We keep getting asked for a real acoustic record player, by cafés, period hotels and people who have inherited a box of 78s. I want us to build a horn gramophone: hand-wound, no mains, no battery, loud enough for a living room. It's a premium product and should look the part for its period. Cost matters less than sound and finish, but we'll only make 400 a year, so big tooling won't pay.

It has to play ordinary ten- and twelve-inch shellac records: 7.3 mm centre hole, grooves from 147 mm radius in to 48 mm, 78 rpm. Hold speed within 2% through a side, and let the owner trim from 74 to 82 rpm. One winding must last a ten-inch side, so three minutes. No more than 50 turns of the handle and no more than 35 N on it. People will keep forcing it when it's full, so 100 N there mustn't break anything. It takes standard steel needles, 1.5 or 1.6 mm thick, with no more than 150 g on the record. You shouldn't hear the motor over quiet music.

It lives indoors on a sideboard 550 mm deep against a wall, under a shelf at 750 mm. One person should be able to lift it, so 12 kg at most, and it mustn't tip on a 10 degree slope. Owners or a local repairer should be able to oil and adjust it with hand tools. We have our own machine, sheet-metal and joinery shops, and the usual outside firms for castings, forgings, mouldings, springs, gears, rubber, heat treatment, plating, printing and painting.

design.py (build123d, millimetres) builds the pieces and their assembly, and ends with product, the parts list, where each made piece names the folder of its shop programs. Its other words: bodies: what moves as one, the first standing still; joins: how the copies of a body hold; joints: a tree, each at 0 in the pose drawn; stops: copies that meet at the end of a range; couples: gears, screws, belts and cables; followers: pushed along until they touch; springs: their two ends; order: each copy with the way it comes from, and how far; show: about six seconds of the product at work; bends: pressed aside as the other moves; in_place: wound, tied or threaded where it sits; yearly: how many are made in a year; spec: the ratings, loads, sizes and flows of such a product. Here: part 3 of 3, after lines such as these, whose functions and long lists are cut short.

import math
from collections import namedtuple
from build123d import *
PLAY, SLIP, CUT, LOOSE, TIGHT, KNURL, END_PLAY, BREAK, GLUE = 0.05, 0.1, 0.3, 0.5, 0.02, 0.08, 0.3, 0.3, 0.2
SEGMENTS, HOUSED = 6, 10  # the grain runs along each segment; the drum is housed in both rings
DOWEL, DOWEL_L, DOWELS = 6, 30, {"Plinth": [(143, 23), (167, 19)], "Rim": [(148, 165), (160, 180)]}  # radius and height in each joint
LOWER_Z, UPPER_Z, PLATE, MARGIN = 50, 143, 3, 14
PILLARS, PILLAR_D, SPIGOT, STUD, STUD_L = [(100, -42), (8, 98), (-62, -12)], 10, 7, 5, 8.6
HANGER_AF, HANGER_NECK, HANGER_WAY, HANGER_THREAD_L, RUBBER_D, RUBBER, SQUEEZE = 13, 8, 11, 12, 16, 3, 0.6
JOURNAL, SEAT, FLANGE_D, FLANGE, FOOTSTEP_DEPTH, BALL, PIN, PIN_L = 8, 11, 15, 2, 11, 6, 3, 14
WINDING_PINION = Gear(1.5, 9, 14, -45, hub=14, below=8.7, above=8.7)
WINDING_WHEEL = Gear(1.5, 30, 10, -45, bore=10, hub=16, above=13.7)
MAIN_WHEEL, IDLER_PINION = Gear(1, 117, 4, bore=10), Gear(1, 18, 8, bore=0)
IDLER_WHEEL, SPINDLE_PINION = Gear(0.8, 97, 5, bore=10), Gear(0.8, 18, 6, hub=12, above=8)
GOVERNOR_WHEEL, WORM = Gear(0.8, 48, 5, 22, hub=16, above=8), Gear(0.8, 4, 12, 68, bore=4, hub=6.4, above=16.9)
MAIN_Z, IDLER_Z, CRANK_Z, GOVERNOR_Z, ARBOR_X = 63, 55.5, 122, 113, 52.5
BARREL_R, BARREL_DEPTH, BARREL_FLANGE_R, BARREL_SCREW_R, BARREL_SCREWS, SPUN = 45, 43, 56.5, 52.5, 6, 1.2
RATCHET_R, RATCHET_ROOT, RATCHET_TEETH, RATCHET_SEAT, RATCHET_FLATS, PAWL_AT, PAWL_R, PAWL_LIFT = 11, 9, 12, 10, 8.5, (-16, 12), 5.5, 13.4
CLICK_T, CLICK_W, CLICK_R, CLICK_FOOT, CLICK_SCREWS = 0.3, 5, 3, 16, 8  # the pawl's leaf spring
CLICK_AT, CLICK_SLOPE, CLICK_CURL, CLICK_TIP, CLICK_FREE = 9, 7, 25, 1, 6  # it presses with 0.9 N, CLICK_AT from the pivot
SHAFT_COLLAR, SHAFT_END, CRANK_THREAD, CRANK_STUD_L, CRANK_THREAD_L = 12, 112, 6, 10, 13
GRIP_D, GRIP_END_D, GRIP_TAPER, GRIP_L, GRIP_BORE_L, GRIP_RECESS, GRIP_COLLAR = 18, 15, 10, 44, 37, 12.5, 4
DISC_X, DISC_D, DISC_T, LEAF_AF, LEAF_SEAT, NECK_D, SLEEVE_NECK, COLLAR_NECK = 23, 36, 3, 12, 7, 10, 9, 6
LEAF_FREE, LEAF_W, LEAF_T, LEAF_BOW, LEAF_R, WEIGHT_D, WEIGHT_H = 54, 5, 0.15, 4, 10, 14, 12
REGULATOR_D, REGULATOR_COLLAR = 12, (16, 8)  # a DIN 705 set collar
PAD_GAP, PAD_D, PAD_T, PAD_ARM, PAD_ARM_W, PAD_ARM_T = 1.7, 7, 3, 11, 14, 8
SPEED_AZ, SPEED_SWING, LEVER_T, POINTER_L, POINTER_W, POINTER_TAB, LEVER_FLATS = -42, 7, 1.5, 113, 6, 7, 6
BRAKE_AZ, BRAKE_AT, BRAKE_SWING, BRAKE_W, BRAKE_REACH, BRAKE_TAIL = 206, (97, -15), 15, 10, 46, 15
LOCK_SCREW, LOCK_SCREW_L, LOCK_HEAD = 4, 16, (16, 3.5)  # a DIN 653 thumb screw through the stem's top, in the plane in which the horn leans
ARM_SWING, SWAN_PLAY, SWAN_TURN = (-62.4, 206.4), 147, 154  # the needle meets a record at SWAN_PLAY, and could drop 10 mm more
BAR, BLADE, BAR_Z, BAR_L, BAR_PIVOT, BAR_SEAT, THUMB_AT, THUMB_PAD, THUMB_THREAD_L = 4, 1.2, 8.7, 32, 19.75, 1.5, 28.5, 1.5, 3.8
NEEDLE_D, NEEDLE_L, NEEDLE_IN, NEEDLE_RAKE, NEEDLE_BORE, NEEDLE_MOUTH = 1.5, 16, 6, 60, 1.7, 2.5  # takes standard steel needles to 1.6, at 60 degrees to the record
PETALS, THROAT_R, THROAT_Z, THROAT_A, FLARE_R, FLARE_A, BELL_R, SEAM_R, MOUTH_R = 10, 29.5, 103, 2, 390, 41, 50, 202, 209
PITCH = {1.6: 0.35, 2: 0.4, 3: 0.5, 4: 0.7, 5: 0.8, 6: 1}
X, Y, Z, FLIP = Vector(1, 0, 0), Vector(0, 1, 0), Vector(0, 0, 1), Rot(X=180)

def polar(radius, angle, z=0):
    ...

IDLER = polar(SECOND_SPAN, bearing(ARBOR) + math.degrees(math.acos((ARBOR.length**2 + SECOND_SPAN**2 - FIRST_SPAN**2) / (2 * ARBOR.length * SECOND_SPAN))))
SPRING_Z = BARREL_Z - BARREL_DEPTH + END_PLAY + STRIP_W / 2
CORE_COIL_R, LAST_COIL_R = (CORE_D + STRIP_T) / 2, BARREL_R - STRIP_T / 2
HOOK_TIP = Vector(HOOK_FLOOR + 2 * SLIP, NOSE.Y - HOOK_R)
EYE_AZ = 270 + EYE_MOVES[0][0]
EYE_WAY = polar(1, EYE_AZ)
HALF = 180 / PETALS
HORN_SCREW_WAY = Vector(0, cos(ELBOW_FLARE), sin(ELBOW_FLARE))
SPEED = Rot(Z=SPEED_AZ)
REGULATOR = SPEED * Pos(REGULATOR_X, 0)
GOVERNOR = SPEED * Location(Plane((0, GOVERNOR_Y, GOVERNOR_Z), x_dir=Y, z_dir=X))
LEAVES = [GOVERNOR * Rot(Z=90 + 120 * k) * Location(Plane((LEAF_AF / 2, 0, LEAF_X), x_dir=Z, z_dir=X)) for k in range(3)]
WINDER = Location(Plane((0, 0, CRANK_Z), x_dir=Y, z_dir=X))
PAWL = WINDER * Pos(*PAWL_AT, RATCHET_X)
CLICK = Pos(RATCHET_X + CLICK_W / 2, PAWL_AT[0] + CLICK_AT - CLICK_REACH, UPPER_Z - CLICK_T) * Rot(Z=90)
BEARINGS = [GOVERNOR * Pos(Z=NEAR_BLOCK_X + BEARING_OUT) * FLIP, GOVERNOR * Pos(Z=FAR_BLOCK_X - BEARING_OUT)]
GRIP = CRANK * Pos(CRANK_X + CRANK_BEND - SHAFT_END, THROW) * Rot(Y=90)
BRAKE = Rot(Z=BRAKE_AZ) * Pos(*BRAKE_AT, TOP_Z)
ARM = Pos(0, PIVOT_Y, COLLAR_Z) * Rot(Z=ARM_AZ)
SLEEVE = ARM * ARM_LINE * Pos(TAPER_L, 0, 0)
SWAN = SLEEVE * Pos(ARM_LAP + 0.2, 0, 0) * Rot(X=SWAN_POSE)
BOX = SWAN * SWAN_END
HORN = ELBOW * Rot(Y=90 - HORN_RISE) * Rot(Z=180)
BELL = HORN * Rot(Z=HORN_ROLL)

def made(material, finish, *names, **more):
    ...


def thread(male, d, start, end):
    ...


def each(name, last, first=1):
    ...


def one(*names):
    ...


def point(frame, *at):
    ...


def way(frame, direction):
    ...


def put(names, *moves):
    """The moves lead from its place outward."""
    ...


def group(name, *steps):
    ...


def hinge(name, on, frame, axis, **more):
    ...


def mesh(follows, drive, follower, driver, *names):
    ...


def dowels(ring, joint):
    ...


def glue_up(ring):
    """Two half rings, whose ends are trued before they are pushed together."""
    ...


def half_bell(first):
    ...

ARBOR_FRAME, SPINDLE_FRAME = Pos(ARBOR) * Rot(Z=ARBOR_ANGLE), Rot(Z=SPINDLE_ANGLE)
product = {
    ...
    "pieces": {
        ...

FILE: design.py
        **made("mild steel S235", "nickel", "Grip collar", "Platter"),
        **made("mild steel S235", "steel", "Platter hub", "Shoulder rivet", "Spring rivet", set=True),
        **made("structural steel S355", "zinc steel", "Winding yoke"),
        **made("structural steel S355", "nickel", "Brake lever"),
        **made("structural steel S355", "nickel", "Crank", **thread(False, CRANK_THREAD, X * 0, X * CRANK_THREAD_L)),
        **made("steel C45", "blackened steel", "Ratchet", "Pawl"),
        **made("steel C45", "steel", "Idler pinion", "Spindle pinion", "Governor worm"),
        **made("case-hardening steel 16MnCr5", "steel", "Winding pinion", "Winding wheel"),

        # The 42CrMo4 bar comes quenched and tempered, to bear 100 N on the crank at full wind; the grade's name leaves that out
        **made("alloy steel 42CrMo4", "steel", "Arbor", "Spindle"),
        **made("alloy steel 42CrMo4", "steel", "Winding shaft", **thread(True, CRANK_THREAD, Z * (SHAFT_END + 2), Z * (SHAFT_END + CRANK_STUD_L))),
        **made("tool steel O1", "blackened steel", "Pivot pin"),
        **made("tool steel O1", "steel", "Governor shaft"),
        **made("free-cutting steel 11SMnPb30", "steel", "Regulator shaft"),
        **made("free-cutting steel 11SMnPb30", "zinc steel", "Pillar", **thread(True, STUD, *[Z * (UPPER_Z - LOWER_Z + PLATE - END_PLAY + z) for z in (2 * PITCH[STUD], STUD_L)])),
        **made("free-cutting steel 11SMnPb30", "zinc steel", "Hanger", **thread(False, STUD, Z * 0, Z * HANGER_THREAD_L)),
        **made("free-cutting steel 11SMnPb30", "blackened steel", "Stylus bar", **thread(False, 2, (THUMB_AT, 0, NEEDLE_D / 2), (THUMB_AT, 0, BAR / 2 + THUMB_PAD))),
        **made("free-cutting steel 11SMnPb30", "blackened steel", "Thumb screw", **thread(True, 2, Z * 0, Z * THUMB_THREAD_L)),
        **made("steel DC01", "zinc steel", "Barrel"),
        **made("spring steel", "steel", "Mainspring", "Governor leaf", "Pawl spring", flexible=True),
        **made("brass C360", "brass", "Escutcheon", "Bush", "Footstep", "Main wheel", "Idler wheel", "Governor wheel", "Governor sleeve", "Governor collar",
               "Governor weight", "Governor block", "Governor bearing", "Pad arm", "Arm journal", "Pivot cup", "Arm sleeve", "Sleeve nut", "Elbow nut",
               "Soundbox shell", "Soundbox back"),
        **made("brass C260", "brass", "Speed lever", "Speed scale", "Left arm shell", "Right arm shell", "Swan neck", "Elbow tube", "Elbow cone", "Ferrule",
               "Throat ring", "Petal", "Rim wire"),
        **made("aluminium A356", "polished aluminium", "Bracket"),
        **made("aluminium 3003-H14", "aluminium", "Diaphragm", flexible=True),
        **made("rubber", "black rubber", "Rubber washer", "Rubber sleeve", "Isolator"),
        **made("felt", "#7a0c16 felt", "Mat", "Felt pad"),
        **made("leather", "brown leather", "Brake pad"),
        # Screws on what turns or shakes go in with thread-locking fluid, which is no join here
        **{name: {"bought": size} for name, size in {
            "Bottom screw": "WOOD 3x20", "Plate screw": "WOOD 3x12", "Foot": "FOOT 16x6", "Washer": "ISO7089 M5", "Nut": "ISO7040 M5",
            "Motor screw": "ISO7045 M5x10", "Ball": "BALL 6", "Barrel screw": "ISO7045 M3x5", "Pawl spring screw": "ISO7045 M2x3",
            "Yoke screw": "ISO7045 M3x6", "Grip screw": "ISO7045 M6x10", "Clip": "DIN6799 6", "Wheel set screw": "ISO4026 M4x4",
            "Collar set screw": "ISO4026 M3x4", "Leaf screw": "ISO7045 M2x3", "Block screw": "ISO7045 M4x10", "Block dowel": "ISO2338 3x10",
            "Governor ball": "BALL 2", "Bearing set screw": "ISO4026 M3x6", "Regulator set screw": "ISO4026 M4x4",
            "Regulator wave washer": "DIN137 M8", "Pad arm set screw": "ISO4026 M3x4", "Lever washer": "ISO7089 M4", "Lever screw": "ISO7045 M4x8",
            "Scale screw": "TAPPING 2.9x9.5", "Brake wave washer": "DIN137 M5", "Bracket screw": "ISO7045 M5x20",
            "Pivot set screw": "ISO4026 M3x5", "Sleeve screw": "ISO7045 M3x5", "Neck screw": "ISO7045 M2x4", "Soundbox screw": "ISO7045 M2x6",
            "Gasket": "ORING 34x2", "Diaphragm screw": "ISO7045 M1.6x3", "Horn screw": "ISO7045 M3x4"}.items()},
        **{f"{ring} dowel": {"bought": "fluted beech dowel 6 x 30", "finish": "beech", "material": "beech", "grams": 0.6} for ring in DOWELS},
        "Regulator collar": {"bought": "set collar DIN 705 A 8", "finish": "zinc steel", "material": "steel", "grams": 9,
                             **thread(False, 4, X * JOURNAL / 2, X * REGULATOR_COLLAR[0] / 2)},
        "Lock screw": {"bought": "knurled thumb screw DIN 653 M4 x 16", "finish": "nickel", "material": "steel", "grams": 6,
                       **thread(True, LOCK_SCREW, Z * 0, -Z * LOCK_SCREW_L)},
        "Large washer": {"bought": "large washer ISO 7093 M5", "finish": "zinc steel", "material": "steel", "grams": 1.5},
        "Cross pin": {"bought": "slotted spring pin ISO 8752 3 x 14", "finish": "blackened steel", "material": "spring steel", "grams": 0.5},
        "Pinion pin": {"bought": "slotted spring pin ISO 8752 3 x 12", "finish": "blackened steel", "material": "spring steel", "grams": 0.4},
        "Brake stop pin": {"bought": "slotted spring pin ISO 8752 3 x 6", "finish": "blackened steel", "material": "spring steel", "grams": 0.2},
        "Stylus pivot": {"bought": "cone-point set screw ISO 4027 M3 x 8", "finish": "blackened steel", "material": "steel", "grams": 0.3,
                         "threads": [{"male": True, "d": 3, "pitch": 0.5, "from": [0, 0, 0], "to": [0, 0, -6.7]}]},
        "Needle": {"bought": "steel gramophone needle 1.5 x 16", "finish": "steel", "material": "steel", "grams": 0.2},
    },
    "bodies": {
        "frame": [],
        "crank": one("Winding shaft", "Winding pinion", "Cross pin-2", "Ratchet", "Crank", "Grip collar", "Grip screw"),
        "grip": one("Grip"),
        "pawl": one("Pawl"),
        "arbor": one("Arbor", "Winding wheel", "Cross pin-1"),
        "barrel": one("Barrel", "Main wheel", "Spring rivet", "Mainspring", *each("Barrel screw", BARREL_SCREWS)),
        "idler": one("Idler pinion", "Idler wheel"),
        "platter": one("Spindle", "Spindle pinion", "Pinion pin", "Cross pin-3", "Clip-1", "Governor wheel", "Wheel set screw", "Platter", "Platter hub", "Mat"),
        "governor": one("Governor shaft", "Governor worm", "Governor collar", "Collar set screw", *each("Governor leaf", 3), *each("Governor weight", 3),
                        *each("Leaf screw", 3), *each("Leaf screw", 9, 7)),
        "disc": one("Governor sleeve", *each("Leaf screw", 6, 4)),
        "regulator": one("Regulator shaft", "Regulator collar", "Regulator set screw", "Pad arm", "Pad arm set screw", "Felt pad", "Speed lever", "Lever washer",
                         "Lever screw"),
        "brake": one("Brake lever", "Brake pad"),
        "arm": one("Left arm shell", "Right arm shell", "Arm journal", "Pivot cup", "Arm sleeve", "Sleeve nut", "Sleeve screw"),
        "soundbox": one("Swan neck", "Isolator", "Soundbox back", "Neck screw", "Soundbox shell", *each("Soundbox screw", 3), *each("Gasket", 2),
                        "Diaphragm", *each("Stylus pivot", 2)),
        "stylus": one("Stylus bar", "Diaphragm screw", "Needle", "Thumb screw"),
        "horn": one("Elbow tube", "Elbow cone", "Elbow nut", "Ferrule", "Horn screw", "Throat ring", *each("Petal", PETALS), "Rim wire"),
    },
    "joins": [
        *[[name, "Drum-1", "glue"] for name in each("Plinth segment", SEGMENTS) + each("Rim segment", SEGMENTS)],
        *[[name, "Motor board-1", "glue"] for name in each("Rim segment", SEGMENTS)],
        *[[foot, name, "glue"] for foot, name in zip(each("Foot", SEGMENTS), each("Plinth segment", SEGMENTS))],
        *[[*one(a, b), "glue"] for a, b in [("Mat", "Platter"), ("Felt pad", "Pad arm"), ("Brake pad", "Brake lever")]],
        *[[f"{name}-{k + 1}", f"{name}-{(k + 1) % SEGMENTS + 1}", "glue"] for name in ("Plinth segment", "Rim segment") for k in range(SEGMENTS)],
        *[[name, f"{ring} segment-{k % SEGMENTS + 1}", "glue"] for ring in DOWELS for joint in range(SEGMENTS) for name in dowels(ring, joint) for k in (joint - 1, joint)],
        # The bushes are set in retaining compound, and their flanges take the thrust
        *[[name, "Lower plate-1", "glue"] for name in one("Bush-1", "Bush-2", "Footstep")],
        *[[name, "Upper plate-1", "glue"] for name in each("Bush", 6, 3)],
        *[[name, "Winding yoke-1", "glue"] for name in each("Bush", 8, 7)],
        *[[*one(a, b), "press"] for a, b in [("Cross pin-1", "Arbor"), ("Cross pin-2", "Winding shaft"), ("Pinion pin", "Spindle"), ("Cross pin-3", "Spindle"),
                                             ("Idler wheel", "Idler pinion"), ("Governor worm", "Governor shaft"), ("Brake stop pin", "Brake plate"),
                                             ("Isolator", "Soundbox back"), ("Isolator", "Swan neck")]],
        *[[f"Block dowel-{k + 1}", f"Governor block-{k // 2 + 1}", "press"] for k in range(4)],
        *[[*one(a, b), "stake"] for a, b in [("Platter hub", "Platter"), ("Shoulder rivet-1", "Winding yoke"), ("Shoulder rivet-2", "Brake plate"),
                                             ("Spring rivet", "Barrel")]],
        ["Platter hub-1", "Spindle-1", "rests"],
        *[[*one(a, b), "solder"] for a, b in [("Grip collar", "Crank"), ("Left arm shell", "Right arm shell"), ("Sleeve nut", "Arm sleeve"),
                                              ("Elbow tube", "Elbow cone"), ("Elbow nut", "Elbow cone")]],
        *[[*one(a, b), "solder"] for a in ("Left arm shell", "Right arm shell") for b in ("Arm journal", "Pivot cup", "Arm sleeve")],
        # The horn is soft soldered
        ["Throat ring-1", "Ferrule-1", "solder"],
        *[[f"Petal-{k + 1}", other, "solder"] for k in range(PETALS) for other in one(f"Petal-{(k + 1) % PETALS + 1}", "Ferrule", "Throat ring", "Rim wire")],
    ],
    "joints": [
        hinge("crank", "frame", WINDER * Pos(Z=ARBOR_X), -Z),  # it turns one way only, and until the spring is full
        hinge("grip", "crank", GRIP * Pos(Z=GRIP_L / 2), Z),
        hinge("pawl", "frame", PAWL, Z, range=[0, PAWL_LIFT]),
        hinge("arbor", "frame", ARBOR_FRAME * Pos(Z=CRANK_Z), -Z),
        hinge("barrel", "frame", ARBOR_FRAME * Pos(Z=MAIN_Z), -Z, after={"brake": BRAKE_SWING}),
        hinge("idler", "frame", Pos(IDLER) * Pos(Z=MAIN_Z), Z),
        hinge("platter", "frame", Pos(Z=GOVERNOR_Z), -Z),
        hinge("governor", "frame", GOVERNOR, Z),
        {**hinge("disc", "governor", GOVERNOR * Pos(Z=DISC_X), Z, range=[0, PAD_GAP]), "type": "slide"},  # the speed lever moves this end by 1.3 mm each way
        hinge("regulator", "frame", REGULATOR * Pos(Z=UPPER_Z), Z, range=[-SPEED_SWING, SPEED_SWING], holds_by=one("Regulator wave washer", "Regulator collar")),
        hinge("brake", "frame", BRAKE * Pos(Z=PLATE), Z, range=[0, BRAKE_SWING], holds_by=one("Washer-4", "Brake lever")),
        # Grease, which is no piece, seals the swivels of arm, swan neck and elbow
        hinge("arm", "frame", ARM, Z, range=ARM_SWING, holds_by="hand"),
        hinge("soundbox", "arm", SWAN, X, range=[0, SWAN_TURN], holds_by="hand"),
        # The diaphragm centres the stylus, and nothing stops it; its range is a little more than a groove's swing
        hinge("stylus", "soundbox", BOX * Pos(BAR_PIVOT, 0, BAR_Z), Y, range=[-0.2, 0.2], holds_by="load"),
        hinge("horn", "frame", ARM, Z, holds_by=one("Lock screw", "Elbow tube")),
    ],
    "stops": [
        {"joint": "pawl", "at": PAWL_LIFT, "between": one("Pawl", "Upper plate")},
        *[{"joint": "arm", "at": at, "between": one(shell, "Bracket")} for at, shell in zip(ARM_SWING, ("Left arm shell", "Right arm shell"))],
        {"joint": "disc", "at": 0, "between": one("Governor sleeve", "Governor worm")},
        {"joint": "disc", "at": PAD_GAP, "between": one("Governor sleeve", "Felt pad")},
        {"joint": "regulator", "at": SPEED_SWING, "between": one("Speed lever", "Scale screw-1")},
        {"joint": "regulator", "at": -SPEED_SWING, "between": one("Speed lever", "Scale screw-2")},
        {"joint": "brake", "at": 0, "between": one("Brake pad", "Platter")},
        {"joint": "brake", "at": BRAKE_SWING, "between": one("Brake lever", "Brake stop pin")},
        *[{"joint": "soundbox", "at": at, "between": one("Swan neck", "Sleeve screw")} for at in (0, SWAN_TURN)],
    ],
    "couples": [
        mesh("arbor", "crank", WINDING_WHEEL, WINDING_PINION, "Winding wheel", "Winding pinion"),
        mesh("idler", "barrel", IDLER_PINION, MAIN_WHEEL, "Idler pinion", "Main wheel"),
        mesh("platter", "idler", SPINDLE_PINION, IDLER_WHEEL, "Spindle pinion", "Idler wheel"),
        mesh("governor", "platter", WORM, GOVERNOR_WHEEL, "Governor worm", "Governor wheel"),
    ],
    "followers": [{"joint": "pawl", "between": one("Pawl", "Ratchet"), "toward": -1}],
    "bends": [one("Diaphragm", "Stylus bar"), one("Diaphragm", "Diaphragm screw")],  # its centre is screwed fast between these two
    "springs": [
        {"copy": "Mainspring-1", "from": ["arbor", point(ARBOR_FRAME, HOOK_TIP + Z * SPRING_Z)], "to": ["barrel", point(ARBOR_FRAME, polar(LAST_COIL_R, EYE_AZ, SPRING_Z))]},
        {"copy": "Pawl spring-1", "from": ["frame", point(CLICK, CLICK_FOOT / 2, 0, CLICK_T)], "to": ["pawl", point(PAWL, CLICK_AT, PAWL_R, PLATE / 2)]},
        *[{"copy": f"Governor leaf-{k + 1}", "from": ["governor", point(at, X * (LEAF_FREE + LEAF_SEAT) / 2)], "to": ["disc", point(at, -X * (LEAF_FREE + LEAF_SEAT) / 2)]}
          for k, at in enumerate(LEAVES)],
    ],
    "order": [
        *glue_up("Plinth"), put("Drum", Z * 20), group("rim", *glue_up("Rim")), put("@rim", Z * 20), put("Motor board", Z * 20),
        put("Bracket", Y * 120), put(each("Large washer", 5, 4), -Y * 10, -Z * 150), put(each("Bracket screw", 2), -Y * 30, -Z * 150),
        group("motor",
              put("Lower plate"), put(["Bush-1", "Bush-2", "Footstep"], Z * 20), put(each("Pillar", 3), Z * 20), put(each("Washer", 3), -Z * 20),
              put(each("Nut", 3), -Z * 20),
              group("idler", put("Idler pinion"), put("Idler wheel", -Z * 20)), put("@idler", Z * 100),
              put("Ball", Z * 110),
              group("spindle", put("Spindle"), put("Spindle pinion", -Z * 30), put("Pinion pin", way(SPINDLE_FRAME, X * 20))), put("@spindle", Z * 120),
              group("barrel",
                    put("Barrel"), put("Spring rivet", way(ARBOR_FRAME, -EYE_WAY * 20), -Z * 40), put("Arbor", -Z * 90), {"put": one("Mainspring"), "in_place": "wound"},
                    put("Main wheel", -Z * 30), put(each("Barrel screw", BARREL_SCREWS), Z * 80), put("Winding wheel", Z * 40), put("Cross pin-1", way(ARBOR_FRAME, X * 40))),
              put("@barrel", Z * 180), put("Governor wheel", Z * 120), put("Wheel set screw", polar(20, SPEED_AZ - 90 + 180 / GOVERNOR_WHEEL.teeth)),
              put("Clip", -Y * 20),

              group("upper plate",
                    put("Upper plate"), put(each("Bush", 6, 3), -Z * 10), put("Regulator shaft", Z * 50), put("Regulator wave washer", -Z * 40),
                    put("Regulator collar", -Z * 40), put("Regulator set screw", way(REGULATOR, X * 20)), put("Pad arm", -Z * 20),
                    put("Pad arm set screw", way(REGULATOR, X * 20)), put("Felt pad", way(REGULATOR, -X * 20)),
                    put(each("Governor block", 2), -Z * 20), put(each("Block dowel", 4), Z * 20), put(each("Block screw", 2), Z * 20)),
              put("@upper plate", Z * 120), put(each("Hanger", 3), Z * 20), put("Cross pin-3", way(SPINDLE_FRAME, X * 20)),
              group("winder",
                    put("Winding yoke"), put("Bush-7", -X * 8, -Z * 30), put("Bush-8", X * 8, -Z * 30), put("Winding pinion", -Z * 30),
                    group("winding shaft", put("Winding shaft"), put("Ratchet", -X * 50)), put("@winding shaft", X * 50), put("Cross pin-2", Y * 30),
                    put("Pawl", X * 50), put("Shoulder rivet-1", X * 50)),
              put("@winder", -Y * 5, X * 120), put(each("Yoke screw", 4), Z * 20), put("Pawl spring", -Y * 60), put(each("Pawl spring screw", 2), -Z * 10, -Y * 20, X * 60),
              group("governor",
                    put("Governor shaft"), put("Governor worm", way(GOVERNOR, -Z * 60)), put("Governor sleeve", way(GOVERNOR, Z * 100)),
                    put("Governor collar", way(GOVERNOR, Z * 30)), put("Collar set screw", way(GOVERNOR, -Y * 30)),
                    *[step for k, at in enumerate(LEAVES, 1) for step in (
                        group(f"leaf {k}", put(f"Governor leaf-{k}"), put(f"Governor weight-{k}", way(at, Z * 10)), put(f"Leaf screw-{k + 6}", way(at, -Z * 10))),
                        put(f"@leaf {k}", way(at, Z * 30)), put([f"Leaf screw-{k}", f"Leaf screw-{k + 3}"], way(at, Z * 30)))]),
              put("@governor", way(SPEED, -Y * 100)),
              *[step for k, at in enumerate(BEARINGS, 1) for step in (
                  group(f"bearing {k}", put(f"Governor bearing-{k}"), put(f"Governor ball-{k}", way(at, -Z * 10))), put(f"@bearing {k}", way(at, Z * 20)))],
              put(each("Bearing set screw", 2), -Z * 10, way(SPEED, -Y * 60)), put(each("Rubber washer", 3), Z * 30), put(each("Rubber sleeve", 3), Z * 30)),
        put("@motor", -Z * 230), put(each("Rubber washer", 6, 4), Z * 40), put(each("Large washer", 3), Z * 40), put(each("Motor screw", 3), Z * 60),
        group("crank", put("Crank"), put("Grip collar", X * 50), put("Grip", X * 50), put("Grip screw", X * 30), put("Escutcheon", -X * 50)),
        put("@crank", X * 90), put(each("Plate screw", 2), X * 30),
        put("Speed scale", Z * 40), put(each("Scale screw", 2), Z * 50), put("Speed lever", Z * 40), put("Lever washer", Z * 40), put("Lever screw", Z * 50),
        group("brake",
              put("Brake plate"), put("Brake stop pin", Z * 10), put("Brake lever", Z * 10), put("Brake pad", way(BRAKE, X * 30)), put("Washer-4", Z * 20),
              put("Brake wave washer", Z * 20), put("Shoulder rivet-2", Z * 20)),
        put("@brake", Z * 40), put(each("Plate screw", 4, 3), Z * 50),
        put("Bottom", -Z * 20), put(each("Bottom screw", SEGMENTS), -Z * 30), put(each("Foot", SEGMENTS), -Z * 10),
        group("platter", put("Platter"), put("Platter hub", -Z * 20), put("Mat", Z * 10)), put("@platter", Z * 40),
        group("arm", put("Left arm shell"), put("Pivot cup", way(ARM, Y * 20)), put("Right arm shell", way(ARM, Y * 20)),
              put("Arm journal", Z * 20), put("Arm sleeve", way(SLEEVE, X * 20)), put("Sleeve nut", way(SLEEVE, -Y * 20))),
        put("@arm", -Z * 12, way(ARM, X * 200)), put("Pivot pin", -Z * 70), put("Pivot set screw", X * 20),
        put("Swan neck", way(SWAN, X * 40)), put("Sleeve screw", way(SLEEVE, -Y * 20)),
        group("soundbox",
              put("Soundbox shell"), put("Stylus bar", way(BOX, X * 40)), put("Stylus pivot-1", way(BOX, Y * 30)), put("Stylus pivot-2", way(BOX, -Y * 30)),
              *[put(name, way(BOX, -Z * 20)) for name in ("Gasket-2", "Diaphragm", "Diaphragm screw", "Gasket-1", "Soundbox back", "Isolator")],
              put(each("Soundbox screw", 3), way(BOX, -Z * 20)), put("Needle", way(BOX, X * 20)), put("Thumb screw", way(BOX, Z * 20))),
        put("@soundbox", way(BOX, Z * 15), Z * 80), put("Neck screw", way(BOX, -Y * 30)),
        group("elbow", put("Elbow tube"), put("Elbow cone", way(HORN, Z * 50)), put("Elbow nut", way(HORN, -HORN_SCREW_WAY * 20))),
        put("@elbow", Z * 30), put("Lock screw", Y * 20),
        group("horn",
              *half_bell(1), group("half bell", *half_bell(6)), put("@half bell", way(BELL, polar(300, 9 * HALF + 90))),
              put("Throat ring", way(HORN, -Z * 30)), put("Ferrule", way(HORN, -Z * 30)), put("Rim wire", way(HORN, Z * 20))),
        put("@horn", way(HORN, Z * 60)), put("Horn screw", way(HORN, -HORN_SCREW_WAY * 20)),
    ],
    "show": [
        {"move": {"crank": 720}, "seconds": 1.5, "steady": True},
        {"move": {"brake": BRAKE_SWING}, "seconds": 0.4},
        {"move": {"barrel": 16, "disc": PAD_GAP, "arm": 132}, "seconds": 1.2, "steady": True},
        {"move": {"barrel": 29, "soundbox": SWAN_PLAY}, "seconds": 1, "steady": True},
        {"move": {"barrel": 56, "arm": 114}, "seconds": 2, "steady": True},
    ],
    "spec": {
        "grams": 9700,
        "work": [{"drive": "crank", "by": "hand", "out": "arbor", "travel": 108, "newtons": 3400},
                 {"drive": "barrel", "by": "spring", "out": "platter", "travel": 12610, "newtons": 43, "rated": 3400}],
        "loads": [{"joint": "arbor", "newton_metres": 3.4}, {"joint": "crank", "newtons": 100}],
    },
}
